Fish farmers and lake managers lose stock when oxygen runs out below the surface, often at night, and a weekly trip with a hand meter gives no warning. They need a moored, unattended solar buoy that measures the whole water column, records weather and rain, and reports by radio.

The buyer is an integrator who fits each buoy to one pond or lake. He adds sensors, sets the measuring schedule and lays the anchors. He takes about 20 a year, and a change for one site must not need new tooling. This is a middle-priced product: cost matters, but less than a lost instrument. One technician cleans the sensors from a small boat and never boards the buoy. If power fails, the instrument must still be recoverable.

It carries the buyer's standard water sonde with its own wiper: 76 mm across, 365 mm long plus a 35 mm plug, 2 kg, 12 V, RS-485, with M4 threads round both ends. The sensors stay wet between runs. The water is fresh.

| Need | Target or limit |
|---|---|
| Depth | 10 m, in steps of 1 cm |
| Full run down | 3 minutes at most |
| Growth and added sensors on the sonde | 1 kg |
| Without sun | 7 days, six full runs a day |
| Size without floats | 2.0 m across, 1.8 m high |
| Mass without anchors | 350 kg |
| Draught | 250 mm; nothing below the hull between runs |
| Each mooring point | 1,500 N outward |
| Heel, 300 N down on the hull's edge | 12° |
| One hole in the hull | stays afloat |
| Deck, ashore | 800 N |
| Hand loads | 200 N down on a solar panel's corner; 300 N up on a lifting handle; 100 N sideways on the weather sensor |
| Electrics | 12 V, IP65 |

**Design reasoning**

Steps of 1 cm over 10 m make a thousand possible stations, so a string of fixed sensors is out and one sonde has to travel. With a guard, a bottom weight and a hanger I expect about 4 kg, and the 1 kg of growth brings the line to 50 N. That is the working load. The other cases are a snagged probe, a hand on the hull's edge and a holed hull.

**Where the probe goes up and down**

Lowering it over the side is simplest, but it would then hang among the mooring lines and park unprotected. I put a 380 mm well through the middle of a round hull. It costs 0.11 of 1.77 m² of waterplane, about 6%. Parked, the probe's lowest point is 54 mm above the hull's bottom. A flared mouth, 440 mm wide, leads it in. An acetal trumpet with a 110 mm throat holds the 88 mm probe within 11 mm of the axis and keeps the line off the steel.

The winch could sit in the well, but from slip ring to gearbox it is almost 490 mm long. It goes above deck in a 580 mm tower, clear of the water and within reach of a boat. The price is a higher centre of gravity, which I estimate at 455 mm above the bottom.

**A hull that a hand can lean on**

My mass budget is 245 kg. Adding up the groups gives about 280 kg, and 296 kg with paint and leads, so I size the hull on the heavier figures. At 1,500 mm diameter and 280 kg it draws 0.280/1.65 = 0.17 m. The metacentric height is 0.88 + 0.085 − 0.455 = 0.51 m. Then 300 N at 0.75 m heels it by atan(225/(280 × 9.81 × 0.51)) = 9°. A 1,200 mm hull of the same mass would draw 275 mm and have only 0.04 m of metacentric height.

Four bulkheads make four watertight bays. The hull holds about 0.9 m³, so three bays still displace 0.67 m³ against 0.30 m³ needed. Twelve foam blocks add 288 litres that no hole can take away. The two 17 kg batteries stand low in opposite bays.

A moulded plastic hull would need a large tool for 20 a year. I use S235 sheet, cut by laser, rolled and welded: 1.9 mm for sides and bottom, 2.28 mm for the deck. The flared mouth is spun from DC01, and the threaded bosses are turned. A hole for another sensor is then a change to a cutting file. Paint and two magnesium anodes protect the steel.

Each bay has a bolted cover of 3.42 mm S355. Its four arms bend up and carry a 45 W panel, so the deck needs no separate panel brackets.

**Winding the same length every turn**

Depth is counted at the drum, so every turn must pay out the same length. A second layer of 7 mm line would add up to 9% to the radius. I use one layer in a 7.2 mm groove on a 150 mm acetal barrel. The line's centre runs at 76.7 mm, or 482 mm a turn, so 10 m takes 20.75 turns and 149 mm of barrel. Three turns always stay on.

At 50 N the drum needs 50 × 0.0767 = 3.8 N m. A 30 W motor at 3,000 rpm through 240:1, at 35% efficiency, gives 8 N m and 12.5 rpm, or 100 mm/s. The worm locks itself, so there is no brake. A clutch slips at 12 N m, which is 156 N on the line. The jaw coupling is rated at 10 N m, so a snag can overload it. That is still open: before release, either the clutch must be set below 10 N m or a coupling rated above 12 N m must be chosen. The 20 mm shaft runs in flanged bearing units far above this load.

The line must leave the drum square but hang on the well's axis. A belt of 36 to 20 teeth drives a 4 mm lead screw: 4 × 36/20 = 7.2 mm a turn, exactly the groove's pitch. At the end of travel the line slopes 17°, so a snag pushes the carriage sideways with 156 × sin 17° = 46 N. Through the screw that costs the drum about 0.2 N m.

Two aluminium cheeks, 265 mm apart, carry it all, and stainless rods tie them together. Aluminium sheet and acetal rollers keep weight off the top and don't rust. Sheet parts are cut and bent, round parts turned, blocks sawn and drilled. None needs a mould.

**Knowing when to stop**

The encoder sits on the drum shaft, so a slipping clutch loses no depth. When the probe touches the bed, a balanced arm swings and its switch opens. When it comes home, the cone of its hanger lifts a forked flap. Neither needs a sensor under water. The line's braid carries the load into a socket, and the inner lead runs on with slack, so the sonde's plug carries none.

**Power and wires**

Sonde, modem, weather station and rain gauge draw 4.2 W if never switched off. I allow 0.5 W for the controller. Six runs of 200 s at 42 W average 0.6 W. Two 12 V, 55 Ah batteries used to 80% hold 1,056 Wh, and 1,056/5.3 = 199 h, or 8.3 days. Four panels make 180 W, so 0.7 hours of full sun, before losses, replaces a day's use.

Panel and battery leads run under the deck and up through glands inside the tower's foot, out of reach of ropes. They and the winch's leads end at coded M12 plugs on one box, so no lead fits the socket of another kind of circuit. Sonde and roof sensors use RS-485. A six-way slip ring joins the turning drum to the box.

**Building and reaching it**

The hull is welded, leak-tested bay by bay and painted; then foam and batteries go in through the deck openings. The winch is built on the bench and bolted over the well, and the wired box goes on its front. The tower comes down over both and is held by 12 bolts; covers, panels, probe and keep-off signs follow.

From the boat, the front hatch gives the switches and the probe. With some line paid out, the probe leans 20.5° in the trumpet and draws straight out, about 17 mm clear of the deck's edge. The rear hatch, 70 mm higher, opens on the drum, belt and motor. Without power, a crank on the worm winds in 12 mm a turn. That is 830 turns from full depth, so the worm's hexagon also takes a cordless driver.

**Against the brief**

- Sonde: fits as drawn, 76 mm in a 76.3 mm guard; its tolerance must be had from the buyer. Weather, rain and radio: station, gauge and modem are fitted; reception is to be tested on site.
- Depth: met, 10 m. Steps: met at the drum, 0.024 mm a count; at the sensors in waves, to be tested against the sonde's pressure reading.
- Run down: met, 100 s without stops; a run that halts to measure takes longer. Added 1 kg: met, 3.8 of 8 N m.
- Without sun: met on paper, 8.3 days; cold batteries are to be tested.
- Size: met, 1.69 m across the panels' corners and 1.52 m high.
- Mass: met, 245 kg budgeted and 296 kg at the high estimate; to be weighed.
- Draught: met, 150 to 180 mm, and the parked probe ends 54 mm above the hull's bottom. The parked sensors are then 18 to 48 mm under calm water; whether waves bare them is to be tested.
- Mooring: the lug is met, 1,500/(42 × 7.94) = 4.5 MPa beside the eye. The 1.9 mm hull side behind its pad is to be pull-tested.
- Heel: met by calculation, 9°; to be tested. A person of 80 kg on the edge would capsize it, so nobody may board. A swimmer won't know that and could turn it over on himself, so four keep-off signs are stuck round the hull's side, 340 mm above its bottom and clear of the water at 9° of heel. Their 50 mm letters read from about 10 m, and from 5 m between two signs, where they look up to half as wide. They warn but don't bar the way, so some risk remains. The buyer has yet to say whether people can swim at his site; where they can, the buoy needs a barrier round it.
- One hole: stays afloat, with an estimated list of 20°, to be tested. With every bay holed, foam, hull steel and batteries displace about 320 litres against 296 kg, so it should just float, but not upright. No sensor reports a leak; whether each bay needs a water alarm is a question for the buyer.
- Deck ashore: to be tested.
- Panel corner: met by calculation, 306 MPa against the steel's 355; to be tested. The outer arm takes up to 295 N at its panel bolt. An arm 28 mm wide would leave the cover's edge 95 mm from the bolt, and as a free cantilever it would reach about 510 MPa. If the panel's frame stops the tip from turning, it is about half. I can't count on that, so the covers' arms are 45 mm wide, for 1.6 kg more in all. They leave the cover's rounded edge 91 mm from the bolt: 295 × 91/(45 × 3.42²/6) = 306 MPa.
- Handle: met, about 33 MPa in the flange's ears and under 30 MPa in the handle's plastic bar. Weather sensor: its acetal posts hold, at about 7 MPa; the roof sheet under them is to be tested.
- Electrics: 12 V met. Motor, encoder, limit switches, plugs and antenna are rated IP65 or better; the drilled box is to be tested, and so are the slip ring, panel junction boxes, battery fuse holders and roof sensors, which have no stated rating.
- Boat service and recovery without power: provided for, as above. Site changes without tooling: met. Fresh water: covered by paint and anodes. Cost: not costed.

design.py (build123d, millimetres) builds the pieces and their assembly, and ends with product, the parts list, where each made piece names the folder of its shop programs. Its other words: bodies: what moves as one, the first standing still; joins: how the copies of a body hold; joints: a tree, each at 0 in the pose drawn; holds_by: the pair that keeps a setting, or hand, or load; stops: copies that meet at the end of a range; couples: gears, screws, belts and cables; followers: pushed along until they touch; springs: their two ends; cables: drawn only; order: each copy with the way it comes from, and how far; show: about six seconds of the product at work; slack: loose by nature, but captive; digs: goes into the ground; carries: the load of its use; yearly: how many are made in a year; spec: the ratings, loads, sizes and flows of such a product; drives: what moves each axis; tools: tool points with their payload; unit: two parts of one bought reducer or screw. Part 1 of 5:

FILE: design.py
"""Solar profiling buoy: a welded drum hull with a central well, four level panels, and a tower whose winch lowers a water sonde."""

import math

from build123d import *


# Sheet and plate
T_SHELL = 1.9
T_DECK = 2.28
T_FLAP = 3.04
T_COVER = 3.42
T_PLATE = 4.76
T_RING = 6.35
T_LUG = 7.94
GASKET_T = 3  # closed-cell EPDM foam
FOOT_GASKET_T = 6
SPACER = (6.4, 10, 2)  # bore, outside, thickness: the screws clamp these rings, which leave a gasket squeezed by a third
FOOT_SPACER = (8.4, 14, 4)
BONDED_SEAL = {5: (5.7, 7.4, 10), 6: (6.7, 8.25, 11)}  # lip, inside and outside of the ring
BONDED_T = 1
CLEAR = {3: 3.4, 4: 4.5, 5: 5.5, 6: 6.6, 8: 9, 10: 11, 12: 12.3, 16: 16.3, 20: 20.3, 32: 32.3}  # clearance holes
PITCH = {3: 0.5, 4: 0.7, 5: 0.8, 6: 1, 8: 1.25, 10: 1.5}  # metric coarse threads
GLAND_PITCH = 1.5
EDGE = 0.8  # chamfer of turned ends and bores

# Hull
HULL_D = 1500
DECK_Z = 542
UNDER_DECK = DECK_Z - T_DECK
SIDE_H = UNDER_DECK - T_SHELL
SEAM_GAP = 0.1  # root gap of a butt weld
WELL_D = 380  # wide enough to lean the probe toward the hatch
MOUTH_D = 440
MOUTH_H = 60
MOUTH_THROAT = (15, 25)  # the length that runs on from the well's bore, and the radius that blends it into the flare
MOUTH_BEND = 6
MOUTH_BRIM = 15
WELL_H = UNDER_DECK - MOUTH_H
BOSS_D = 25.4
BOSS_H = 20
NECK_GLAND_R = 235
NECK_GLAND_PAIR = 40
FRONT_GLAND = (-110, -205)  # aside of the probe's way to the hatch
DECK_GLANDS = [FRONT_GLAND, (0, NECK_GLAND_R), *[(x * NECK_GLAND_R, y * NECK_GLAND_PAIR) for x in (-1, 1) for y in (-1, 1)]]
DECK_VENTS = ((-80, 235), (90, -225))  # of the two bays without a battery
AIR_OUTLETS = [(side * 420, 290) for side in (1, -1)]  # of the battery bays, in the open air under the side panels
AIR_INLETS = [(side * 640, 290) for side in (1, -1)]
AIR_THREAD, AIR_BORE = 32, 25  # 4.9 cm2 in and out, where IEC 62485-2 asks 3.7 for one battery
AIR_TUBE = 300  # leads the fresh air down to the battery
ANODE_ANGLES, ANODE_Z = (25, 155), 70  # under water
ANODE_D, ANODE_H, ANODE_SEAT = 100, 25, 6
SIGN, SIGN_CORNER = (400, 160, 1), 10  # wide, high, thick
SIGN_ANGLES, SIGN_Z = (45, 135, 225, 315), 420  # between the panels, and above the water when the hull heels

DOCK_Z = 210
DOCK_THROAT = 110
DOCK_FLARE = 70  # the radius that the line slides on
DOCK_D, DOCK_H = 152, 90
DOCK_FLANGE = (196, 10)
DOCK_SEAT = DOCK_Z + DOCK_H / 2 - DOCK_FLANGE[1]
DOCK_SCREW_R = 87
DOCK_ANGLES = (90, 210, 330)
DOCK_SPOKE = 36
DOCK_WASHER = (6.4, 18, 1.6)  # ISO 7093: it spreads the screw's load on the acetal

# Deck covers with their panel brackets
COVER_R = 515
COVER_L = 510
COVER_W = 310
COVER_SEAL_W = 30
COVER_SCREW_EDGE = 13
COVER_SCREW_X = 85
COVER_SCREW_ANGLE = 30
COVER_GLAND_X = 152
COVER_Z = DECK_Z + SPACER[2]
ARM_X = 190
ARM_W = 45  # a hand on the panel's corner could bend an arm of 28 for good
ARM_INNER_R = 322
ARM_OUTER_R = 672
ARM_TIP = 11  # past the panel bolt

# Solar panels
PANEL_L = 740
PANEL_W = 385
PANEL_H = 30
PANEL_Z = 645
PANEL_R = 565
PANEL_LIP = 10
PANEL_FLANGE = 25
PANEL_WALL = 1.5
PANEL_LAMINATE = 4  # glass and white backsheet
PANEL_BED = 0.5  # of the seal, over and under the glass
PANEL_SQUEEZE = 0.1
PANEL_ROOM = 2  # round the glass
PANEL_GROOVE = PANEL_LAMINATE + 2 * PANEL_BED
GLASS_TOP = PANEL_H - PANEL_WALL - PANEL_BED
PANEL_HOLES_Y = PANEL_W - PANEL_FLANGE
CELL_COLS, CELL_ROWS = 18, 2
CELL_L, CELL_W, CELL_GAP = 35, 173, 3
CELL_T = 0.3
RIBBONS, RIBBON_W, RIBBON_T = 5, 1.5, 0.2  # busbars along each row of cells
FRAME_GROOVES, FRAME_GROOVE = (10, 20), (1.2, 0.4)  # along the frame's sides: their heights, width and depth
JUNCTION_X = 280

# Neck and tower
TOWER_D = 580
TOWER_R = TOWER_D / 2
FLANGE_D = 660
FLANGE_BORE = 574
FLANGE_PCD = 625
FLANGE_BOLTS = 12
FLANGE_SLOT_R, FLANGE_SLOT_L = 310.5, 26  # the bolts stand in radial slots
TOWER_Z = 632
ROOF_Z = 1312
TOWER_H = ROOF_Z - T_DECK - TOWER_Z
NECK_FLANGE_TOP = TOWER_Z - T_RING - FOOT_SPACER[2]
NECK_H = NECK_FLANGE_TOP - T_LUG - DECK_Z
HATCH_Z = 973
HATCH_H = 474
SHELL_MIDDLE = TOWER_Z + TOWER_H / 2 - HATCH_Z
HATCH_ANGLE = 80
HATCH_CORNER = 55
HATCH_GAP = 1.5
HATCH_SEAL_W, HATCH_SEAL_H = 30, 41  # at the sides, and above and below
HATCH_LAP = 10
REAR_HATCH_RISE = 70  # a second hatch, like the first, opens on the winch
SHELL_TURN = 70  # from the middle of the shell's blank to the front hatch: the seam lies in the rear quarter
SHELL_OPENINGS = ((SHELL_TURN, 0), (SHELL_TURN - 180, REAR_HATCH_RISE))
GOOSENECK_D, GOOSENECK_WALL, GOOSENECK_BEND = 42.4, 2.6, 48  # elbow DN 32, EN 10253
GOOSENECK_HOLE, GOOSENECK_SUNK = 42.8, 1.5
GOOSENECK_Z, GOOSENECK_ANGLE = 745, 9  # the tower's air comes in under the rear hatch, to each side of its middle
GOOSENECK_PLACES = [(SHELL_OPENINGS[1][0] + side * GOOSENECK_ANGLE, GOOSENECK_Z - HATCH_Z) for side in (-1, 1)]
HOOK_ANGLES = (-25, 25)  # a hatch hangs on the sill while its screws are out
HOOK_TOE, HOOK_W = 10, 7
HOOK_PLAY = 4  # over frame and free gasket; paint takes 1, and the rest lets the hatch's top lean out to be gripped
HOOK_RISE = 0.7  # over the bare sill
HATCH_SCREWS = [(a * angle, z * height) for angle, height in ((17, 208), (36, 115)) for a in (-1, 1) for z in (-1, 1)]
SHELL_IN_R = TOWER_R - T_SHELL
HATCH_IN_R = SHELL_IN_R + SPACER[2]
HANDLE_ANGLES = (-121, -59, 59, 121)
HANDLE_R = 338  # fingers and a socket for the tower's bolts pass between bar and shell
HANDLE_L = 172
HANDLE_H = 48
HANDLE_W = 18
HANDLE_HOLES = 140
HANDLE_SEAT = 6
HANDLE_EAR = (38, 13, 8)  # of the flange, under each foot: wide, beyond the screw, corner radius

# Roof
STATION_AT = (-127, -170)
POST_D = 13
POST_H = 65
POST_R = 50
POST_ANGLES = (68, 188, 308)
POST_THREAD = 15
RAIN_AT = (5, -105)
RAIN_Z = ROOF_Z + SPACER[2]
RAIN_BASE_D = 156
RAIN_BASE_H = 46
RAIN_LID_H = 20
RAIN_DOME_D = 108
RAIN_SCREW_R = 60
RAIN_SCREW_ANGLES = (90, 210, 330)
ANTENNA_AT = (-176, 0)
ANTENNA_D = 46
ANTENNA_H = 66
ROOF_VENT = (0, 160)  # the control box breathes here, by a tube
ROOF_OUTLETS = ((-40, 215), (40, 215))  # of the tower's air
BREATHER_D, BREATHER_DROP, BREATHER_REACH = 6, 22, 20  # the tube, its run under the roof, and the length of a fitting

# Mooring
LUG_ANGLES = (180, 300, 60)
LUG_Z = 178
LUG_EYE_R = 804
LUG_EYE_D = 30
LUG_TIP_R = 36
LUG_BASE = 136
PAD_W = 150
PAD_ANGLE = math.degrees(2 * PAD_W / HULL_D)
PAD_H = 200
PAD_CORNER = 20
SHACKLE_D = 10
SHACKLE_JAW = 20
SHACKLE_REACH = 50  # pin to crown
SHACKLE_SWING = 10
FLOAT_D = 150
FLOAT_Z = 195
FLOAT_EYE = 87
ROPE_D = 6  # under water
FLOAT_PLACES = ((915, -30), (828, -108), (915, -30))  # out from the hull's axis, and aside of the lug

BATTERY = (229, 138, 208)  # 12 V 55 Ah
BATTERY_Z = 2 * T_SHELL
BATTERY_TOP = BATTERY_Z + BATTERY[2]
BATTERY_POSTS = (90, 40)
BATTERY_HANDLE = (55, 124, 42)  # from the middle, long, high
BATTERY_ROD_Y = 98
BATTERY_ROD_L = 230
BATTERY_BAR = (32, 224)
FUSE_Y = 40
FUSE_EAR = 30
TRAY_PLAY = 3
TRAY_H = 25
THIN_BEND = 2  # inside radius in thin sheet
FOAM = (300, 160, 500)
FOAM_PLACES = ((0, 197), (-275, 0), (275, 0))  # from the middle of a bay
FOAM_LIFT = 28

# Winch, all; places on the cheeks are (y, height above the feet)
FRAME_Z = DECK_Z + BOSS_H
MOTOR_CHEEK_X = 99
RING_CHEEK_X = -166
SPAN = MOTOR_CHEEK_X - RING_CHEEK_X
MIDDLE = (MOTOR_CHEEK_X + RING_CHEEK_X) / 2
CHEEK_XS = (MOTOR_CHEEK_X, RING_CHEEK_X - T_PLATE)
CHEEK_BEND = 7
CHEEK_FLANGE = 46
CHEEK_BOLT = 32  # from the cheek's back to the holes in its flanges
CHEEK_TOP = (110, 702)  # its rear corner
CHEEK_SHOULDER = (175, 600)
CHEEK_FRONT = -50
CHEEK_FRONT_FROM, CHEEK_FRONT_TO = 256, 620
CHEEK_WINDOWS = (((112, 195), (110, 190)), ((115, 480), (76, 200)))  # hand holes; a key reaches the line's clamp through the upper one
CHEEK_GAP = 175  # the upper one is open to the rear for this height: an arm reaches belt and motor from the rear hatch
FOOT_Y = 170
FOOT_W = 50
DRUM_AT = (70, 633)
DRUM_D = 150
DRUM_BORE = 122
DRUM_L = 182
DRUM_LEFT = -119
LINE_D = 7
GROOVE_FLOOR = 3
GROOVE_DEPTH = 1.8
GROOVE_PITCH = 7.2
DRUM_LEAD_IN = (2.2, 4)  # the cone at each end, in which the groove runs out
LINE_R = DRUM_D / 2 - GROOVE_DEPTH + LINE_D / 2
LINE_END = 6  # from the barrel's end to where the line leaves the groove for its clamp
HOME_X = 58  # where the line runs off the drum when the probe is parked
LINE_TURNS = (HOME_X - DRUM_LEFT - LINE_END) / GROOVE_PITCH
REACH = 10000
ENTRY_ANGLE = 225  # from the drum's key to the start of the groove
LINE_SLOT_R, LINE_SLOT = 78, (160, 212)  # in the drum's flange
SLOT_W = 7.94
TAIL_Y, TAIL_RISE = 46, 9.75  # the line's end lies across the flange's outer face
CLAMP_X, CLAMP_SCREW, CLAMP_H = -38, 10, 15.5
CLAMP_RELIEF = (5.5, 3)  # diameter and depth, in the barrel's end: the screw that draws the clamp shut runs on into it
LINE_PLUG_X, LINE_PLUG_D, LINE_PLUG_L = -26, 17, 44  # plug and coupler are as long as each other
COUPLER_CLIP_X, COUPLER_CLIP_REACH = 40, 16
DRUM_FLANGE_D = 175
DRUM_WEB = 5
DRUM_SPIGOT = 2
DRUM_HUB = (40, 20)
DRUM_SCREW_R = 67
DRUM_SCREW_ANGLES = (45, 135, 225, 315)
DRUM_THREAD = 14
SHAFT_D = 20
SHAFT_FIT = 0.02
SHAFT_BODY_D = 25.4
SHAFT_BORE = 10
SHAFT_BORE_L = 88
SHAFT_ENDS = (-214, 132)
SHAFT_SHOULDERS = (DRUM_LEFT + DRUM_HUB[1] + 0.1, DRUM_LEFT + DRUM_L - DRUM_HUB[1] - 0.1)
SHAFT_SLOT = (-144, -128)
ROTOR_NECK_D, ROTOR_SEAT = 10, (14, 15)  # the slip ring's rotor, and the diameter and depth of its seat in the shaft
SLEEVE = (9.5, 14.3, 8)  # bore, outside, length of the free tube: it centres the rotor and lets it float
DRIVE_PIN = (3, 9.5)  # diameter and reach of the rotor's pin
DRIVE_SLOT = (3.175, 5.5)  # in the shaft's end: it turns the rotor by that pin
KEY = (6, 20)  # DIN 6885 A 6 x 6 x 20
KEY_SEAT, KEY_WAY = 3.5, 2.8
KEY_XS = (56, 118)
BEARING_D, BEARING_FLANGE, BEARING_H = 100, 7, 20.5  # UCFC204
BEARING_PCD, BEARING_ANGLES = 78, (45, 135, 225, 315)
BEARING_SPIGOT = (62, 5)
BEARING_FIT = 0.2  # of the spigot in the cheek
BEARING_RACE = (1.5, 18.5)
BEARING_GRUB, BEARING_GRUB_ANGLES = 23.5, (195, 315)
COUPLING_X = 107
COUPLING_D, COUPLING_HUB, COUPLING_GAP = 40, 25, 16
PILLAR_D = 15.875
PILLAR_AT = (48, 30)
MOTOR_PILLAR_L = 72
RING_PILLAR_L = 47
PILLAR_THREAD = 13
MOTOR_PLATE_X = MOTOR_CHEEK_X + T_PLATE + MOTOR_PILLAR_L
RING_PLATE_X = RING_CHEEK_X - T_PLATE - RING_PILLAR_L
MOTOR_BOSS_D = 26
MOTOR_SHAFT_D = 12
MOTOR_SCREWS = 42
GEARBOX_SIZE = (72, 90, 56)
MOTOR_AT, WORM_AT = (10, 28), (-27, 23)  # aside of the output shaft, and behind the gearbox's face
MOTOR_L = 110
WORM_RATIO = 40  # behind a spur stage of 6:1
WORM_D, WHEEL_D = 12, 41.4
WORM_BOSS, WORM_HEX = 4, (8, 12)  # the worm's free end takes the crank, or a cordless driver
CRANK_D, CRANK_STEM, CRANK_THROW = 8, 230, 45
CRANK_SOCKET, CRANK_GRIP = (13, 25), (18, 65)
CRANK_CLIPS = ((62, 430), (62, 315))  # it is kept on the motor's cheek
CRANK_CLIP_W, CRANK_CLIP_T, CRANK_RISE = 12, 0.5, 13
SLIP_SCREW_R = 21
SLIP_SCREW_ANGLES = (0, 120, 240)
ENCODER_D = 51
ENCODER_GAP = 1
ENCODER_SCREWS = (43, 14)
READER_SEAT = 7.6
ROD_D = 12.7
ROD_THREAD = 14
ROLLER_D = 38.1
ROLLER_BORE = 13.5
ROLL_R = (ROLLER_D + LINE_D) / 2
ROLLER_PLAY = 1.4  # at each end: warm and wet, a long acetal roller grows by 1.5 in all
LEVER_PLAY = 1  # at each side of a bent lever, and round its stop in the cheek's slot
LINE_PLAY = 1  # between two rollers, and under a keeper
BUSH = (16, 5, 22, 2)  # sleeve and its length, flange and its thickness
BUSH_BORE = 13
BUSH_PRESS = 0.09
EAR_GAP = BUSH[3] + LEVER_PLAY
SWING_W = SPAN - 2 * EAR_GAP
AXLE_L = SWING_W - 2 * T_SHELL
GUIDE_ROLLER_L = SPAN - 2 * ROLLER_PLAY
SLACK_ROLLER_L = AXLE_L - 2 * ROLLER_PLAY
GUIDE_AT = (-ROLL_R, 183)
REAR_GUIDE_AT = (ROLL_R + LINE_PLAY, GUIDE_AT[1])
KEEPER_ANGLES = (150, 330)  # round the drum; they hold a slack line in its groove
KEEPER_NECK_D, KEEPER_CLEAR = 22, 5  # where they pass the drum's flanges
SLACK_PIVOT = (28, 325)
SLACK_L = 90
SLACK_TAIL = 50
SLACK_W = 28
SLACK_ANGLE = 101
SLACK_SWING = 20  # its switch opens at 7 N of line pull, at any heel: a third of the probe in water, twice the line alone
SLACK_STUD = -35
SLACK_SENSOR = 58
COUNTERWEIGHT = (234, 25.4, 19.05)  # balances the roller and its axle
COUNTERWEIGHT_SCREWS, COUNTERWEIGHT_THREAD = 160, 12
SPRING_ANCHOR = (165, 340)
SPRING_OFF = 11  # from the cheek
SPRING_D, SPRING_WIRE, SPRING_FREE = 10, 0.8, 70
FLAP_PIVOT = (95, 60)
FLAP_DROP = 20
FLAP_EAR = 34
FLAP_BEND = 3.2
FLAP_FRONT, FLAP_BACK = 130, 15
FLAP_WINDOW = ((-68, -60), (86, 90))
FORK_BEHIND = 15  # from the line to the middle of the fork's round end
FLAP_STUD = 60
FLAP_RANGE = (-8, 12)
HOME_SENSOR_AT = (-20, 30)
SENSOR_GAP = 2
CLIP_REACH, CLIP_RISE = 12, 5.8  # P-clip: from its screw to the cable, and the cable's height

SCREW_D, SCREW_LEAD = 18, 4  # Tr 18 x 4
SCREW_AT = (33, 503.8)  # 134.4 from the drum, as the belt asks
SCREW_PLAY = 0.3
NUT_D, NUT_L = 25, 36
BELT_PITCH, BELT_W, BELT_TEETH = 5, 10, 82  # T5
BELT_BACK, BELT_LAND = 0.5, 0.5  # outside and inside the pitch line
BELT_TOOTH = ((0.89, 1.2), (1.33, 0))  # half its width, and its height there
PULLEY_TEETH = (36, 20)  # one turn of the drum moves the nut by one pitch of the groove
PULLEY_HUB, PULLEY_FLANGE, PULLEY_FACE = 8, 1.5, 12
PULLEY_L = PULLEY_HUB + 2 * PULLEY_FLANGE + PULLEY_FACE
PULLEY_X = -190.5  # the end of both hubs
CARRIAGE = (44.45, 82.55, 57)  # deep, high, long
CARRIAGE_BOTTOM, CARRIAGE_ROD, CARRIAGE_ROLLERS = -45, -32, 27  # heights over the lead screw
FAIRLEAD_Y = 8  # the faces that the short rollers stand on
FAIRLEAD_BAR = (15.875, 31.75)
FAIRLEAD_AT = (FAIRLEAD_Y + FAIRLEAD_BAR[0] / 2, 228)
FAIRLEAD_SCREWS = 17
FAIRLEAD_D, FAIRLEAD_L = 32, 39.5
FAIRLEAD_RIM = (38, 3.5)
FAIRLEAD_BORE = 8.2
FAIRLEAD_XS = [side * (FAIRLEAD_D + LINE_D + LINE_PLAY) / 2 for side in (-1, 1)]
SHOULDER = (8, 40, 11)  # ISO 7379: diameter, length, and length of the M6 thread

SONDE_D = 76
SONDE_Z, SONDE_TOP = 235, 495
SENSOR_Z = 130
GUARD_D = 88
GUARD_BORE = 76.3
GUARD_Z, GUARD_L = 70, 200
GUARD_BEVEL = (5, 14)  # leaves no shoulder that could catch on the way up
GUARD_PORT = 22
GUARD_PORT_ROWS = (45, 80, 115)
PROBE_SCREW_ANGLES = (30, 150, 270)
PROBE_SCREW_EDGE = 9
GUARD_SCREW_ROWS = (PROBE_SCREW_EDGE, GUARD_L - 20)
PROBE_SCREW_SUNK = 0.3
PROBE_THREAD = 10
WEIGHT_H, WEIGHT_SPIGOT, WEIGHT_DRAIN = 16, 18, 20
BRUSH_Z = SENSOR_Z - 18
WIPER_FLAT = 2.5
HANGER_SKIRT, HANGER_H, HANGER_CONE, HANGER_TIP_D = 20, 166, 78, 24
HANGER_BEVEL = 3
HANGER_ROOM = (50, 118)  # across, and its top: it holds the sonde's plug and the slack of the pigtail
HANGER_SEAT = (25, 140)  # of the line's socket
HANGER_PORT, HANGER_PORT_ROWS, HANGER_PORT_ANGLES = 5, (26, 82), (90, 210, 330)  # they flood and drain the room
SOCKET_SCREW_Z, SOCKET_SCREW_ANGLE, SOCKET_SCREW_L = 130, 90, 12
PIGTAIL_D, PIGTAIL_BOW = 5, 21  # the line's watertight inner sheath runs on to the plug, with 17 of slack
SONDE_PLUG_H = 35
HANGER_THREAD = 12
TAIL_GLAND_H = 64
HANGER_Z = SONDE_TOP - HANGER_SKIRT
FORK_W = HANGER_TIP_D + (GUARD_D - HANGER_TIP_D) * (HANGER_Z + HANGER_H - FRAME_Z - FLAP_PIVOT[1] + FLAP_DROP) / HANGER_CONE  # the cone's width under the flap
LINE_SOCKET_D, LINE_SOCKET_L, LINE_SOCKET_MOUTH, LINE_SOCKET_THROAT = 24, 20, 16, 7.5
BLADE_T, BLADE_PRESS = 1.5, 0.5
PROBE_TILT = 20.5  # leant so far forward in the dock, the probe comes straight out by the hatch, 17 or more clear of deck, box and frame

# Control box, all; places in it are (x, height) from its middle
BOX_Z = 1000
BOX = 300
BOX_BASE, BOX_DEEP, BOX_WALL = 80, 110, 3
BOX_POSTS = 278
BOX_LUGS = (170, 324)
PLATE_FROM, PLATE_TO, PLATE_H = -172, 210, 364
PLATE_WINDOW = ((-12, 0), (214, 260))
CLINCH_HOLE = 6.4  # self-clinching nut M5
PLATE_BOLT_Y = 168
PLATE_CLIPS = ((168, 90), (184, 90))
CHASSIS = (270, 250)
CHASSIS_Z = 8
CHASSIS_TOP = CHASSIS_Z + T_PLATE
CHASSIS_SCREWS = (248, 220)
BOARD = (224, 80, 1.6)
BOARD_Y = 78
BOARD_HOLES = [(x, y) for x in (-107, -30, 30, 107) for y in (-34, 12)]
BOARD_Z = CHASSIS_TOP + 10
SIGNAL_SOCKETS = {"antenna": -105, "probe": -75, "weather": -45, "rain": -15, "encoder": 15, "slack": 45, "home": 75, "motor": 105}
SIGNAL_Z = 62
HEADER_Y = 30
HEADER_H = 10
LOWER_HEADERS = {"supply": 0, "stop": 50, "modem": -70, "jog": -92}
POWER_SOCKETS = {"left battery": -90, "left panel": -54, "front panel": -18, "rear panel": 18, "right panel": 54, "right battery": 90}
POWER_Z = 45
# Each kind of circuit has its own coding: its leads, the angle of its second key, and its rating. The three sensor leads are wired alike
CODINGS = {
    "Bus": (("probe", "weather", "rain"), 40, "A-coded, 4 pins, 4 A"),
    "Antenna": (("antenna",), 80, "coaxial insert, 50 ohm"),
    "Encoder": (("encoder",), 120, "A-coded, 8 pins, 2 A"),
    "Slack": (("slack",), 160, "B-coded, 4 A"),
    "Home": (("home",), 200, "D-coded, 4 A"),
    "Motor": (("motor",), 240, "K-coded, 12 A"),
    "Battery": (("left battery", "right battery"), 280, "L-coded, 16 A, shrouded contacts on the lead"),
    "Panel": (("left panel", "front panel", "rear panel", "right panel"), 320, "T-coded, 12 A, shrouded contacts on the lead"),
}
CHARGER_AT, CHARGER_SCREWS = (80, -14), (80, 82)
MODEM_AT, MODEM_SCREWS = (-85, -10), (60, 80)
TERMINAL_Y, TERMINAL_SCREWS = -92, 212
ISOLATOR_AT = (-15, -35)
STOP_AT = (50, -35)
JOG_AT = (-80, -35)
JOG_SWING = 45
STOP_TRAVEL = 5
SWITCH_HOLE = 22.3
SWITCH_DEEP = 47
LID_WIRE_Z = BOX_DEEP - SWITCH_DEEP + 19
PLUG_L = 54
SOCKET_TAIL = 19

# Cables
POWER_CABLE, SIGNAL_CABLE, WIRE = 8, 6, 4
CABLE_BEND = 3.2  # diameters
HOLD_Z = 507  # over the foam
BIGHT = (85, 70, 300)  # the slack that lets a cover be laid aside: across and along the bay, and its lowest height


UP = (Align.CENTER, Align.CENTER, Align.MIN)
DOWN = (Align.CENTER, Align.CENTER, Align.MAX)


def polar(radius, angle):
    return radius * math.cos(math.radians(angle)), radius * math.sin(math.radians(angle))


def turned(*profile):
    """A body of revolution about Z through (radius, z) corners."""
    with BuildPart() as body:
        with BuildSketch(Plane.XZ):
            Polygon(*profile, align=None)
        revolve(axis=Axis.Z)
    return body.part


def hexagon(flats, z, height):
    """A chamfered hexagon that stands on z."""
    corner, top = flats / math.sqrt(3), z + height
    with BuildPart() as body:
        with BuildSketch(Plane.XY.offset(z)):
            RegularPolygon(flats / 2, 6, major_radius=False)
        extrude(amount=height)
        add(turned((0, z), (corner + 0.1, z), (corner + 0.1, top - 0.06 * flats), (0.48 * flats, top), (0, top)), mode=Mode.INTERSECT)
    return body.part


def rolled(inner_r, t, angle, height, corner=0):
    """A plate rolled about Z, centred on +X and on z = 0."""
    with BuildPart() as plate:
        with BuildSketch(Plane.XZ.rotated((0, 0, -angle / 2))):
            with Locations((inner_r + t / 2, 0)):
                Rectangle(t, height)
        revolve(axis=Axis.Z, revolution_arc=angle)
        for side in (-1, 1) if corner else ():
            with BuildSketch(Plane.YZ.rotated((0, 0, side * angle / 2))):  # the corners of one end
                with Locations((0, height / 2), (0, -height / 2)):
                    Rectangle(2 * corner, 2 * corner)
                with Locations((-side * corner, height / 2 - corner), (-side * corner, corner - height / 2)):
                    Circle(corner, mode=Mode.SUBTRACT)
            extrude(amount=inner_r + 2 * t, mode=Mode.SUBTRACT)
    return plate.part


def shell_angle(inner_r, share=1):
    """The angle that a rolled shell, or a share of one, spans between its seams."""
    return 360 * share - math.degrees(SEAM_GAP / inner_r)


def radial(angle, z, radius=0):
    """A place on an upright cylinder, its Z pointing outward."""
    return Rot(0, 0, angle) * Pos(radius, 0, z) * Rot(0, 90, 0)


def bent_section(points, t, radius):
    """The section of a strip with square bends, from the corners of its middle line."""
    points = [Vector(p) for p in points]
    sides = [(b - a).normalized().rotate(Axis.Z, 90) * (t / 2) for a, b in zip(points, points[1:])]
    shifts = [sides[0], *(a + b for a, b in zip(sides, sides[1:])), sides[-1]]
    with BuildSketch() as section:
        with BuildLine():
            Polyline(*(p + s for p, s in zip(points, shifts)), *[p - s for p, s in zip(points, shifts)][::-1], close=True)
        make_face()
        for k in range(1, len(points) - 1):
            inward = shifts[k] * math.copysign(1, sides[k - 1].cross(sides[k]).Z)
            fillet(section.vertices().sort_by_distance(points[k] + inward)[0], radius)
            fillet(section.vertices().sort_by_distance(points[k] - inward)[0], radius + t)
    return section.sketch


def on_circle(radius, angles, centre=(0, 0)):
    return [(centre[0] + polar(radius, a)[0], centre[1] + polar(radius, a)[1]) for a in angles]


def cover_screws():
    radius, straight = COVER_W / 2 - COVER_SCREW_EDGE, (COVER_L - COVER_W) / 2
    x, y = polar(radius, COVER_SCREW_ANGLE)
    return [(sx * u, sy * v) for u, v in ((COVER_SCREW_X, radius), (straight + x, y)) for sx in (-1, 1) for sy in (-1, 1)]


def flange_bolts():
    return on_circle(FLANGE_PCD / 2, range(0, 360, 360 // FLANGE_BOLTS))


def handle_places():
    return [Rot(0, 0, a) * Pos(HANDLE_R, 0) * Rot(0, 0, 90) for a in HANDLE_ANGLES]


def handle_screws():
    return [tuple((place * Pos(x * HANDLE_HOLES / 2, 0)).position)[:2] for place in handle_places() for x in (-1, 1)]


def hatch_plate(inner_r, t, margin=0, height=None):
    """The hatch's outline on a rolled plate, grown all round by margin."""
    return rolled(inner_r, t, HATCH_ANGLE + 2 * math.degrees(margin / TOWER_R), height or HATCH_H + 2 * margin, HATCH_CORNER + margin)


# Hull


def make_bottom():
    with BuildPart() as bottom:
        with BuildSketch():
            Circle((HULL_D - T_SHELL) / 2)
            Circle(MOUTH_D / 2 + MOUTH_BEND, mode=Mode.SUBTRACT)
        extrude(amount=T_SHELL)
    return bottom.part


def make_hull_side():
    inner_r = HULL_D / 2 - T_SHELL
    with BuildPart() as side:
        add(rolled(inner_r, T_SHELL, shell_angle(inner_r, 0.5), SIDE_H))
    return side.part


def make_well():
    with BuildPart() as well:
        add(rolled(WELL_D / 2, T_SHELL, shell_angle(WELL_D / 2), WELL_H))
    return well.part


def mouth_profile():
    """The inside of the flare, from the well's bore on z = 0 to its rim."""
    return [(WELL_D / 2, 0), (WELL_D / 2, MOUTH_THROAT[0]), (MOUTH_D / 2, MOUTH_H - T_SHELL), (MOUTH_D / 2 + MOUTH_BRIM, MOUTH_H - T_SHELL)]


def mouth_back():
    """The corners of the flare's dry side."""
    start, throat, rim, brim = mouth_profile()
    slope = math.atan2(rim[1] - throat[1], rim[0] - throat[0])
    return [(start[0] + T_SHELL, 0), (throat[0] + T_SHELL, throat[1] - T_SHELL * math.tan(math.pi / 4 - slope / 2)),
            (rim[0] + T_SHELL * math.tan(slope / 2), rim[1] - T_SHELL), (brim[0], brim[1] - T_SHELL)]


def make_well_mouth():
    """The flare that leads the rising probe into the well, without a step."""
    inside, outside, blend = mouth_profile(), mouth_back(), MOUTH_THROAT[1]
    with BuildPart() as mouth:
        with BuildSketch(Plane.XZ) as section:
            Polygon(*outside, *inside[::-1], align=None)
            for corner, radius in ((inside[1], blend), (outside[1], blend - T_SHELL), (inside[2], MOUTH_BEND + T_SHELL), (outside[2], MOUTH_BEND)):
                fillet(section.vertices().sort_by_distance((*corner, 0))[0], radius)
        revolve(axis=Axis.Z)
    return mouth.part


def make_bulkhead():
    """Welded all round: it follows the well and its flare, and makes each bay watertight."""
    outer = HULL_D / 2 - T_SHELL
    _, throat, rim, brim = [(r, MOUTH_H - T_SHELL - z) for r, z in mouth_back()]
    with BuildPart() as bulkhead:
        with BuildSketch() as outline:
            Polygon((brim[0], 0), (outer, 0), (outer, SIDE_H), (throat[0], SIDE_H), throat, rim, brim, align=None)
            for corner, radius in ((throat, MOUTH_THROAT[1] - T_SHELL), (rim, MOUTH_BEND)):
                fillet(outline.vertices().sort_by_distance((*corner, 0))[0], radius)
        extrude(amount=T_SHELL)
    return bulkhead.part


def make_dock_plate():
    """Three spokes across the well; air and water pass between them."""
    with BuildPart() as plate:
        with BuildSketch():
            with Locations(*[Rot(0, 0, angle) for angle in DOCK_ANGLES]):
                Rectangle(WELL_D, DOCK_SPOKE, align=(Align.MIN, Align.CENTER))
            Circle(WELL_D / 2, mode=Mode.INTERSECT)
            Circle(DOCK_FLANGE[0] / 2)
            Circle(DOCK_D / 2 + 0.7, mode=Mode.SUBTRACT)
            with Locations(*on_circle(DOCK_SCREW_R, DOCK_ANGLES)):  # tapped M6
                Circle(3, mode=Mode.SUBTRACT)
        extrude(amount=T_RING)
    return plate.part


def dock_mouth_r():
    return DOCK_THROAT / 2 + DOCK_FLARE - math.sqrt(DOCK_FLARE**2 - (DOCK_H / 2) ** 2)


def dock_profile():
    r, rim, half = DOCK_D / 2, DOCK_FLANGE[0] / 2, DOCK_H / 2
    return [(r - 1, -half), (r, 1 - half), (r, half - DOCK_FLANGE[1]), (rim, half - DOCK_FLANGE[1]), (rim, half - 1), (rim - 1, half)]


def make_dock_ring():
    """A trumpet that keeps the line off the steel up to 35 degrees of lean, leads the probe in, and steadies it when parked."""
    ends = [(dock_mouth_r(), side * DOCK_H / 2) for side in (1, -1)]
    with BuildPart() as ring:
        with BuildSketch(Plane.XZ):
            with BuildLine():
                Polyline(ends[1], *dock_profile(), ends[0])
                ThreePointArc(ends[0], (DOCK_THROAT / 2, 0), ends[1])
            make_face()
        revolve(axis=Axis.Z)
        with Locations(*on_circle(DOCK_SCREW_R, DOCK_ANGLES)):
            Hole(CLEAR[6] / 2)
    return ring.part


def make_deck():
    with BuildPart() as deck:
        with BuildSketch():
            Circle((HULL_D - T_SHELL) / 2)
            Circle(WELL_D / 2, mode=Mode.SUBTRACT)
            with PolarLocations(COVER_R, 4), Locations(Rot(0, 0, 90)):
                SlotOverall(COVER_L - 2 * COVER_SEAL_W, COVER_W - 2 * COVER_SEAL_W, mode=Mode.SUBTRACT)
                with Locations(*cover_screws()):
                    Circle(CLEAR[6] / 2, mode=Mode.SUBTRACT)
            with Locations(*DECK_GLANDS):
                Circle(CLEAR[16] / 2, mode=Mode.SUBTRACT)
            with Locations(*DECK_VENTS):
                Circle(CLEAR[12] / 2, mode=Mode.SUBTRACT)
            with Locations(*AIR_OUTLETS, *AIR_INLETS):
                Circle(CLEAR[AIR_THREAD] / 2, mode=Mode.SUBTRACT)
        extrude(amount=T_DECK)
    return deck.part


def cover_ring(t, hole_d):
    with BuildPart() as ring:
        with BuildSketch():
            SlotOverall(COVER_L, COVER_W)
            SlotOverall(COVER_L - 2 * COVER_SEAL_W, COVER_W - 2 * COVER_SEAL_W, mode=Mode.SUBTRACT)
            with Locations(*cover_screws()):
                Circle(hole_d / 2, mode=Mode.SUBTRACT)
        extrude(amount=t)
    return ring.part


def make_cover_rim():
    return cover_ring(T_RING, 6)  # tapped M6


def make_cover_gasket():
    return cover_ring(GASKET_T, SPACER[1])


def deck_cover(gland_x):
    """A cover whose four arms are bent up to carry a panel; -Y is outboard."""
    t, top = T_COVER, PANEL_Z - COVER_Z - T_COVER / 2
    bolts = [COVER_R - PANEL_R + side * PANEL_HOLES_Y / 2 for side in (-1, 1)]
    legs = (COVER_R - ARM_OUTER_R + t / 2, COVER_R - ARM_INNER_R - t / 2)
    with BuildPart() as cover:
        with BuildSketch():
            SlotOverall(COVER_L, COVER_W)
        extrude(amount=t)
        for leg, bolt in zip(legs, bolts):
            section = bent_section([(0, t / 2), (leg, t / 2), (leg, top), (bolt - ARM_TIP, top)], t, 4)
            with BuildSketch(Plane.YZ.offset(-ARM_X), Plane.YZ.offset(ARM_X)):
                add(section)
            extrude(amount=ARM_W / 2, both=True)
        fillet([e for e in cover.edges().filter_by(Axis.Z) if e.center().Z > top - t and min(abs(e.center().Y - b + ARM_TIP) for b in bolts) < 0.01], 5)
        with Locations(*[(x * ARM_X, y, top) for x in (-1, 1) for y in bolts]):
            Cylinder(CLEAR[6] / 2, t, mode=Mode.SUBTRACT)
        with Locations(*cover_screws()):
            Cylinder(CLEAR[6] / 2, t, align=UP, mode=Mode.SUBTRACT)
        with Locations((gland_x, 0)):
            Cylinder(CLEAR[20] / 2, t, align=UP, mode=Mode.SUBTRACT)
    return cover.part


def make_deck_cover():
    return deck_cover(-COVER_GLAND_X)


def make_deck_cover_mirrored():
    with BuildPart() as cover:
        add(make_deck_cover())
        mirror(about=Plane.YZ, mode=Mode.REPLACE)
    return cover.part


def make_neck():
    with BuildPart() as neck:
        add(rolled(SHELL_IN_R, T_SHELL, shell_angle(SHELL_IN_R), NECK_H))
    return neck.part


def foot_ring(t, bolt_d):
    with BuildPart() as ring:
        with BuildSketch():
            Circle(FLANGE_D / 2)
            Circle(FLANGE_BORE / 2, mode=Mode.SUBTRACT)
            with Locations(*flange_bolts()):
                Circle(bolt_d / 2, mode=Mode.SUBTRACT)
        extrude(amount=t)
    return ring.part


def make_neck_flange():
    return foot_ring(T_LUG, 8)  # tapped M8


def make_tower_gasket():
    return foot_ring(FOOT_GASKET_T, FOOT_SPACER[1])


def make_tower_flange():
    wide, beyond, corner = HANDLE_EAR
    with BuildPart() as flange:
        with BuildSketch():
            Circle(FLANGE_D / 2)
            with Locations(*handle_places()), GridLocations(HANDLE_HOLES, 0, 2, 1), Locations((0, -beyond)):
                RectangleRounded(wide, HANDLE_R + beyond - TOWER_R, corner, align=(Align.CENTER, Align.MIN))
            Circle(FLANGE_BORE / 2, mode=Mode.SUBTRACT)
            with PolarLocations(FLANGE_SLOT_R, FLANGE_BOLTS):
                SlotOverall(FLANGE_SLOT_L, CLEAR[8], mode=Mode.SUBTRACT)
            with Locations(*handle_screws()):  # tapped M6
                Circle(3, mode=Mode.SUBTRACT)
        extrude(amount=T_RING)
    return flange.part


def make_boss():
    r = BOSS_D / 2
    with BuildPart() as boss:  # tapped M8
        Cylinder(r, BOSS_H, align=UP)
        chamfer(boss.edges().group_by(Axis.Z)[-1], 1)
        Hole(4)
    return boss.part


def make_lug_pad():
    with BuildPart() as pad:
        add(rolled(HULL_D / 2, T_PLATE, PAD_ANGLE, PAD_H, PAD_CORNER))
    return pad.part


def make_mooring_lug():
    root = HULL_D / 2 + T_PLATE - LUG_EYE_R
    touch = math.atan2(LUG_BASE / 2, root) - math.acos(LUG_TIP_R / math.hypot(root, LUG_BASE / 2))
    x, y = polar(LUG_TIP_R, math.degrees(touch))
    with BuildPart() as lug:
        with BuildSketch():
            with BuildLine():
                Polyline((x, y), (root, LUG_BASE / 2), (root, -LUG_BASE / 2), (x, -y))
                ThreePointArc((x, -y), (LUG_TIP_R, 0), (x, y))
            make_face()
            Circle(LUG_EYE_D / 2, mode=Mode.SUBTRACT)
        extrude(amount=T_LUG)
    return lug.part


# Tower; a hatch's pieces face +X, and the front hatch's middle lies on z = 0


def make_tower_shell():
    with BuildPart() as shell:
        with Locations((0, 0, SHELL_MIDDLE)):
            add(rolled(SHELL_IN_R, T_SHELL, shell_angle(SHELL_IN_R), TOWER_H))
        with Locations(*[Rot(0, 0, angle) * Pos(0, 0, z) for angle, z in SHELL_OPENINGS]):
            add(hatch_plate(SHELL_IN_R - 1, T_SHELL + 2, HATCH_GAP), mode=Mode.SUBTRACT)
        with Locations(*[radial(angle, z, SHELL_IN_R) for angle, z in GOOSENECK_PLACES]):
            Cylinder(GOOSENECK_HOLE / 2, 4 * T_SHELL, mode=Mode.SUBTRACT)
    return shell.part


def hatch_ring(inner_r, t, margin, hole_d):
    with BuildPart() as ring:
        add(hatch_plate(inner_r, t, margin))
        add(hatch_plate(inner_r - 1, t + 2, -HATCH_SEAL_W, HATCH_H - 2 * HATCH_SEAL_H), mode=Mode.SUBTRACT)
        with Locations(*[radial(a, z, inner_r) for a, z in HATCH_SCREWS]):
            Cylinder(hole_d / 2, 4 * t, mode=Mode.SUBTRACT)
    return ring.part


def make_hatch_frame():
    return hatch_ring(SHELL_IN_R - T_RING, T_RING, HATCH_LAP, 6)  # tapped M6


def make_hatch_gasket():
    return hatch_ring(SHELL_IN_R, GASKET_T, 0, SPACER[1])


def make_hatch():
    with BuildPart() as hatch:
        add(hatch_plate(HATCH_IN_R, T_SHELL))
        with Locations(*[radial(a, z, HATCH_IN_R) for a, z in HATCH_SCREWS]):
            Cylinder(CLEAR[6] / 2, 4 * T_SHELL, mode=Mode.SUBTRACT)
    return hatch.part


def make_hatch_hook():
    """Its root lies on the hatch at x = 0; it reaches over the sill, whose top is y = 0, and down behind the frame."""
    behind = -(GASKET_T + T_RING + HOOK_PLAY)
    with BuildPart() as hook:
        with BuildSketch():
            Polygon((0, HOOK_RISE), (0, 20), (behind - HOOK_W, 8), (behind - HOOK_W, -HOOK_TOE), (behind - 2, -HOOK_TOE), (behind, 4 - HOOK_TOE), (behind, HOOK_RISE), align=None)
        extrude(amount=T_FLAP)
    return hook.part


def make_roof():
    with BuildPart() as roof:
        with BuildSketch():
            Circle((TOWER_D - T_SHELL) / 2)
            with Locations(*on_circle(POST_R, POST_ANGLES, STATION_AT), *on_circle(RAIN_SCREW_R, RAIN_SCREW_ANGLES, RAIN_AT)):
                Circle(CLEAR[5] / 2, mode=Mode.SUBTRACT)
            with Locations(STATION_AT, RAIN_AT):
                Circle(CLEAR[20] / 2, mode=Mode.SUBTRACT)
            with Locations(ANTENNA_AT):
                Circle(CLEAR[16] / 2, mode=Mode.SUBTRACT)
            with Locations(ROOF_VENT):
                Circle(CLEAR[12] / 2, mode=Mode.SUBTRACT)
            with Locations(*ROOF_OUTLETS):
                Circle(CLEAR[AIR_THREAD] / 2, mode=Mode.SUBTRACT)
        extrude(amount=T_DECK)
    return roof.part


def make_gauge_gasket():
    """Seals the rain gauge's outlet and screws to the roof."""
    with BuildPart() as gasket:
        with BuildSketch():
            Circle(RAIN_BASE_D / 2 - 2)
            Circle(RAIN_SCREW_R - 16, mode=Mode.SUBTRACT)
            with Locations(*on_circle(RAIN_SCREW_R, RAIN_SCREW_ANGLES)):
                Circle(SPACER[1] / 2, mode=Mode.SUBTRACT)
        extrude(amount=GASKET_T)
    return gasket.part


def tapped_bar(d, length, thread, depth):
    """A bar on z = 0 with both ends chamfered and tapped."""
    core = thread - PITCH[thread]
    with BuildPart() as bar:
        Cylinder(d / 2, length, align=UP)
        chamfer(bar.edges().filter_by(GeomType.CIRCLE), 0.5)
        with Locations(Pos(0, 0, length), Rot(180, 0, 0)):
            Cylinder(thread / 2, depth, align=DOWN, mode=Mode.SUBTRACT)
            Cylinder(core / 2, depth + 3 * PITCH[thread], align=DOWN, mode=Mode.SUBTRACT)
    return bar.part


def make_station_post():
    """Tapped M5 for the station's stud above and the roof screw below."""
    return tapped_bar(POST_D, POST_H, 5, POST_THREAD)


# In the bays


def make_battery_tray():
    t, (long, wide) = T_SHELL, (size / 2 + TRAY_PLAY + T_SHELL / 2 for size in BATTERY[:2])
    with BuildPart() as tray:
        for plane, half, length in ((Plane.XZ, long, wide), (Plane.YZ, wide, long)):
            with BuildSketch(plane):
                add(bent_section([(-half, TRAY_H), (-half, t / 2), (half, t / 2), (half, TRAY_H)], t, THIN_BEND))
            extrude(amount=length - 12, both=True)
    return tray.part


def make_battery_bar():
    with BuildPart() as bar:
        with BuildSketch():
            RectangleRounded(*BATTERY_BAR, 6)
            with GridLocations(0, 2 * BATTERY_ROD_Y, 1, 2):
                Circle(CLEAR[8] / 2, mode=Mode.SUBTRACT)
            with Locations((0, FUSE_Y - FUSE_EAR)):  # tapped M5 for the fuse holder
                Circle(2.5, mode=Mode.SUBTRACT)
        extrude(amount=T_RING)
    return bar.part


# Winch


def about(centre, *offsets):
    return [(centre[0] + u, centre[1] + v) for u, v in offsets]


def on_slack_arm(along, across=0):
    return tuple((Pos(*SLACK_PIVOT) * Rot(0, 0, SLACK_ANGLE) * Pos(along, across)).position)[:2]

def pillar_places():
    return [(su * PILLAR_AT[0], sv * PILLAR_AT[1]) for su, sv in ((1, 1), (-1, -1), (1, -1), (-1, 1))]


def reader_screws():
    return about(DRUM_AT, *[(-ENCODER_SCREWS[0], side * ENCODER_SCREWS[1]) for side in (-1, 1)])


def bearing_bolts(centre=DRUM_AT):
    return on_circle(BEARING_PCD / 2, BEARING_ANGLES, centre)


def keeper_places():
    return on_circle(LINE_R + LINE_PLAY + ROLL_R, KEEPER_ANGLES, DRUM_AT)


def rod_places():
    return [GUIDE_AT, REAR_GUIDE_AT, SLACK_PIVOT, FLAP_PIVOT, *about(SCREW_AT, (0, CARRIAGE_ROD)), *keeper_places()]


def fairlead_screws(centre=FAIRLEAD_AT):
    return about(centre, (0, -FAIRLEAD_SCREWS / 2), (0, FAIRLEAD_SCREWS / 2))


def tie_screws():
    return rod_places() + fairlead_screws()


def sensor_places():
    return [on_slack_arm(SLACK_SENSOR), HOME_SENSOR_AT]


def stop_slot(pivot, radius, start, swing, pin_d):
    """The pin runs clear of both flanks, and meets the slot's ends at the ends of the swing."""
    short = math.degrees(LEVER_PLAY / radius)
    with BuildSketch() as slot:
        SlotArc(CenterArc(pivot, radius, start + short, swing - 2 * short), pin_d + 2 * LEVER_PLAY)
    return slot.sketch


def make_cheek():
    """One side of the winch frame: a bridge over the well, with two feet and a flange for the equipment plate."""
    t, root = T_PLATE, T_PLATE + CHEEK_BEND
    toe, heel, front = FOOT_Y + FOOT_W / 2, FOOT_Y - FOOT_W / 2, CHEEK_FRONT + root + 5
    with BuildPart() as cheek:
        with BuildSketch() as outline:
            Polygon((front, CHEEK_TOP[1]), (front, 130), (-toe, 40), (-toe, root), (-heel, root), (-heel, root + 5), (heel, root + 5), (heel, root), (toe, root), (toe, 40),
                    CHEEK_SHOULDER, CHEEK_TOP, align=None)
            fillet(outline.vertices().sort_by(Axis.Y)[-3:], 15)
            for at, size in CHEEK_WINDOWS:
                with Locations(at):
                    RectangleRounded(*size, 20, mode=Mode.SUBTRACT)
            (y, z), (_, high) = CHEEK_WINDOWS[1]
            sill = z - high / 2
            with Locations((y, sill)):
                Rectangle(toe - y, CHEEK_GAP, align=Align.MIN, mode=Mode.SUBTRACT)
            fillet([v for v in outline.vertices() if v.X > y and min(abs(v.Y - sill), abs(v.Y - sill - CHEEK_GAP)) < 0.01], 4)
            add(stop_slot(SLACK_PIVOT, SLACK_L, SLACK_ANGLE, SLACK_SWING, CAP_HEAD[6][0]), mode=Mode.SUBTRACT)
            add(stop_slot(FLAP_PIVOT, FLAP_STUD, 180 + FLAP_RANGE[0], FLAP_RANGE[1] - FLAP_RANGE[0], 6), mode=Mode.SUBTRACT)
            for places, d in (([DRUM_AT], BEARING_SPIGOT[0] + BEARING_FIT), (bearing_bolts(), CLEAR[10]), (tie_screws() + about(DRUM_AT, *pillar_places()), CLEAR[6]),
                              ([SCREW_AT], BUSH[0]), (sensor_places(), 12), (reader_screws(), 3), ([SPRING_ANCHOR, *CRANK_CLIPS], 4)):
                with Locations(*places):
                    Circle(d / 2, mode=Mode.SUBTRACT)
        extrude(amount=t)
        with BuildSketch(Plane.YZ.offset(-FOOT_Y), Plane.YZ.offset(FOOT_Y)):
            add(bent_section([(root + 5, t / 2), (t / 2, t / 2), (t / 2, CHEEK_FLANGE)], t, CHEEK_BEND))
        extrude(amount=FOOT_W / 2, both=True)
        with BuildSketch(Plane.XZ.offset(-CHEEK_FRONT_TO)):
            add(bent_section([(front + 5, t / 2), (CHEEK_FRONT + t / 2, t / 2), (CHEEK_FRONT + t / 2, CHEEK_FLANGE)], t, CHEEK_BEND))
        extrude(amount=CHEEK_FRONT_TO - CHEEK_FRONT_FROM)
        with Locations((-FOOT_Y, t / 2, CHEEK_BOLT), (FOOT_Y, t / 2, CHEEK_BOLT)):
            Cylinder(CLEAR[8] / 2 + 0.5, t, rotation=(90, 0, 0), mode=Mode.SUBTRACT)
        with Locations(*[(CHEEK_FRONT + t / 2, BOX_Z - FRAME_Z + side * PLATE_BOLT_Y, CHEEK_BOLT) for side in (-1, 1)]):
            Cylinder(CLEAR[6] / 2 + 0.2, t, rotation=(0, 90, 0), mode=Mode.SUBTRACT)
    return cheek.part


def make_tie_rod():
    return tapped_bar(ROD_D, SPAN, 6, ROD_THREAD)


def make_slack_axle():
    return tapped_bar(ROD_D, AXLE_L, 6, ROD_THREAD)


def make_motor_pillar():
    return tapped_bar(PILLAR_D, MOTOR_PILLAR_L, 6, PILLAR_THREAD)


def make_ring_pillar():
    return tapped_bar(PILLAR_D, RING_PILLAR_L, 6, PILLAR_THREAD)


def make_motor_plate():
    with BuildPart() as plate:
        with BuildSketch():
            RectangleRounded(2 * PILLAR_AT[0] + 24, 2 * PILLAR_AT[1] + 24, 12)
            Circle(MOTOR_BOSS_D / 2 + 0.1, mode=Mode.SUBTRACT)
            with Locations(*pillar_places()):
                Circle(CLEAR[6] / 2, mode=Mode.SUBTRACT)
            with GridLocations(MOTOR_SCREWS, MOTOR_SCREWS, 2, 2):
                Circle(CLEAR[5] / 2, mode=Mode.SUBTRACT)
        extrude(amount=T_PLATE)
    return plate.part


def make_ring_plate():
    half = math.hypot(*PILLAR_AT)
    with BuildPart() as plate:
        with BuildSketch():
            Circle(30)
            SlotCenterToCenter(2 * half, 22, rotation=math.degrees(math.atan2(PILLAR_AT[1], PILLAR_AT[0])))
            Circle(11, mode=Mode.SUBTRACT)
            with Locations(*pillar_places()[:2]):
                Circle(CLEAR[6] / 2, mode=Mode.SUBTRACT)
            with Locations(*on_circle(SLIP_SCREW_R, SLIP_SCREW_ANGLES)):  # tapped M4
                Circle(2, mode=Mode.SUBTRACT)
        extrude(amount=T_PLATE)
    return plate.part


def shaft_profile():
    (left, right), (low, high), r = SHAFT_ENDS, SHAFT_SHOULDERS, (SHAFT_D - SHAFT_FIT) / 2
    return [(r - 1, left), (r, left + 1), (r, low), (SHAFT_BODY_D / 2, low), (SHAFT_BODY_D / 2, high), (r, high), (r, right - 1), (r - 1, right)]


def make_drum_shaft():
    """Hollow at the slip ring's end, where a notch drives the rotor; the rotor's lead comes out by the slot."""
    (left, right), r, seat = SHAFT_ENDS, SHAFT_BORE / 2, ROTOR_SEAT[0] / 2
    with BuildPart() as shaft:
        add(turned((seat + 0.5, left), *shaft_profile(), (0, right), (0, left + SHAFT_BORE_L + 0.3 * SHAFT_BORE), (r, left + SHAFT_BORE_L), (r, left + ROTOR_SEAT[1]),
                   (seat, left + ROTOR_SEAT[1]), (seat, left + 0.5)))
        with BuildSketch(Plane.YZ):
            with Locations((0, left)):
                SlotOverall(2 * DRIVE_SLOT[1], DRIVE_SLOT[0], rotation=90)
        extrude(amount=SHAFT_D, mode=Mode.SUBTRACT)
        with BuildSketch(Plane.YZ.offset(-r)):
            with Locations((0, sum(SHAFT_SLOT) / 2)):
                SlotOverall(SHAFT_SLOT[1] - SHAFT_SLOT[0], SLOT_W, rotation=90)
        extrude(amount=SHAFT_BODY_D, mode=Mode.SUBTRACT)
        with BuildSketch(Plane.YZ.offset(SHAFT_D / 2 - KEY_SEAT)):
            with Locations(*[(0, x) for x in KEY_XS]):
                SlotOverall(KEY[1] + 0.1, KEY[0], rotation=90)
        extrude(amount=KEY_SEAT + 1, mode=Mode.SUBTRACT)
    return shaft.part


def barrel_profile():
    r, (drop, run) = DRUM_D / 2, DRUM_LEAD_IN
    return [(r - drop, 0), (r, run), (r, DRUM_L - run), (r - drop, DRUM_L)]


def clamp_relief_place():
    """On the barrel's entry end, under the outer screw of the line's clamp."""
    return Rot(0, 0, -ENTRY_ANGLE) * Pos(*tail_screws()[1])


def make_drum_barrel():
    """One layer of line lies in the right-hand groove, which it enters on +X."""
    root, crest, mouth = DRUM_D / 2 - GROOVE_DEPTH, DRUM_D / 2 + 0.2, GROOVE_FLOOR / 2 + GROOVE_DEPTH + 0.2
    with BuildPart() as turn:
        with BuildSketch(Plane.XZ):
            Polygon((root, GROOVE_FLOOR / 2), (root, -GROOVE_FLOOR / 2), (crest, -mouth), (crest, mouth), align=None)
        sweep(path=Helix(GROOVE_PITCH, GROOVE_PITCH, root, mode=Mode.PRIVATE), is_frenet=True)
    with BuildPart() as barrel:
        add(turned((DRUM_BORE / 2 + 0.5, 0), *barrel_profile(), (DRUM_BORE / 2 + 0.5, DRUM_L), (DRUM_BORE / 2, DRUM_L - 0.5), (DRUM_BORE / 2, 0.5)))
        for k in range(-2, math.ceil(DRUM_L / GROOVE_PITCH)):
            add(Pos(0, 0, LINE_END + k * GROOVE_PITCH) * turn.part, mode=Mode.SUBTRACT, clean=False)
        for end in (Pos(0, 0, DRUM_L), Rot(180, 0, 0)):  # tapped M5
            with Locations(*[Rot(0, 0, a - ENTRY_ANGLE) * Pos(DRUM_SCREW_R, 0) * end for a in DRUM_SCREW_ANGLES]):
                Cylinder(2.5, DRUM_THREAD, align=DOWN, mode=Mode.SUBTRACT)
                Cylinder(2.1, DRUM_THREAD + 3 * PITCH[5], align=DOWN, mode=Mode.SUBTRACT)
        with Locations(clamp_relief_place()):
            Cylinder(CLAMP_RELIEF[0] / 2, CLAMP_RELIEF[1], align=UP, mode=Mode.SUBTRACT)
    return barrel.part


def tail_screws():
    """The two screws of the line's clamp, and that of the coupler's clip."""
    return [(CLAMP_X, TAIL_Y - CLAMP_SCREW), (CLAMP_X, TAIL_Y + CLAMP_SCREW), (COUPLER_CLIP_X, TAIL_Y - COUPLER_CLIP_REACH)]


def drum_flange_profile():
    r, spigot, hub = DRUM_FLANGE_D / 2, DRUM_BORE / 2 - 0.05, DRUM_HUB[0] / 2
    return [(r - 1, -DRUM_WEB), (r, 1 - DRUM_WEB), (r, -1), (r - 1, 0), (spigot, 0), (spigot, DRUM_SPIGOT - 0.5), (spigot - 0.5, DRUM_SPIGOT),
            (hub, DRUM_SPIGOT), (hub, DRUM_HUB[1] - 1), (hub - 1, DRUM_HUB[1])]


def make_drum_flange():
    """The line's end passes through the slot to its clamp and plug on the outer face, so it is changed with the drum in place."""
    r = SHAFT_D / 2
    with BuildPart() as flange:
        add(turned(*drum_flange_profile(), (r + EDGE, DRUM_HUB[1]), (r, DRUM_HUB[1] - EDGE), (r, 0.5 - DRUM_WEB), (r + 0.5, -DRUM_WEB)))
        with Locations(((r + KEY_WAY) / 2, 0)):
            Box(r + KEY_WAY, KEY[0], 3 * DRUM_HUB[1], mode=Mode.SUBTRACT)
        with Locations(*[Pos(*at, -DRUM_WEB) * Rot(180, 0, 0) for at in on_circle(DRUM_SCREW_R, DRUM_SCREW_ANGLES)]):
            CounterSinkHole(CLEAR[5] / 2, SUNK_HEAD[5][0] / 2, counter_sink_angle=90)
        with Locations(*tail_screws()):  # tapped M4
            Hole(2)
        with BuildSketch():
            SlotArc(CenterArc((0, 0), LINE_SLOT_R, LINE_SLOT[0], LINE_SLOT[1] - LINE_SLOT[0]), SLOT_W)
        extrude(amount=-DRUM_WEB, mode=Mode.SUBTRACT)
    return flange.part


def roller(length):
    with BuildPart() as tube:
        Cylinder(ROLLER_D / 2, length, align=UP)
        Hole(ROLLER_BORE / 2)
        chamfer(tube.edges().filter_by(GeomType.CIRCLE), EDGE)
    return tube.part


def make_guide_roller():
    return roller(GUIDE_ROLLER_L)


def make_slack_roller():
    return roller(SLACK_ROLLER_L)


def keeper_profile():
    start = DRUM_LEFT + KEEPER_CLEAR - RING_CHEEK_X - ROLLER_PLAY
    end, neck, r, top = start + DRUM_L - 2 * KEEPER_CLEAR, KEEPER_NECK_D / 2, ROLLER_D / 2, GUIDE_ROLLER_L
    return [(neck - EDGE, 0), (neck, EDGE), (neck, start), (r - EDGE, start), (r, start + EDGE), (r, end - EDGE), (r - EDGE, end), (neck, end), (neck, top - EDGE), (neck - EDGE, top)]


def make_keeper_roller():
    """It reaches down between the drum's flanges."""
    r = ROLLER_BORE / 2
    with BuildPart() as keeper:
        add(turned((r + EDGE, 0), *keeper_profile(), (r + EDGE, GUIDE_ROLLER_L), (r, GUIDE_ROLLER_L - EDGE), (r, EDGE)))
    return keeper.part


def fairlead_profile():
    r, rim, foot = FAIRLEAD_D / 2, FAIRLEAD_RIM[0] / 2, FAIRLEAD_L - FAIRLEAD_RIM[1]
    return [(r - EDGE, 0), (r, EDGE), (r, foot - 1), (rim, foot), (rim, FAIRLEAD_L)]


def make_fairlead_roller():
    """The line runs between two of these, whose rims shut it in; it bends there by 17 degrees at most."""
    r = FAIRLEAD_BORE / 2
    with BuildPart() as spool:
        add(turned((r + 0.5, 0), *fairlead_profile(), (r, FAIRLEAD_L), (r, 0.5)))
    return spool.part


def blind_thread(d, depth):
    """A tapped hole that enters at z = 0, downward."""
    with BuildPart() as hole:
        Cylinder(d / 2, depth, align=DOWN)
        Cylinder((d - PITCH[d]) / 2, depth + 3 * PITCH[d], align=DOWN)
    return hole.part


def make_fairlead_bar():
    """Carries the pair of rollers that hold the line on the well's axis."""
    with BuildPart() as bar:
        Box(*FAIRLEAD_BAR, SPAN, align=UP)
        with Locations(*[Pos(*at) * end for end in (Pos(0, 0, SPAN), Rot(180, 0, 0)) for at in fairlead_screws((0, 0))]):
            add(blind_thread(6, ROD_THREAD), mode=Mode.SUBTRACT)
        with Locations(*[radial(0, x - RING_CHEEK_X) for x in FAIRLEAD_XS]):  # tapped M6
            Hole(3)
    return bar.part
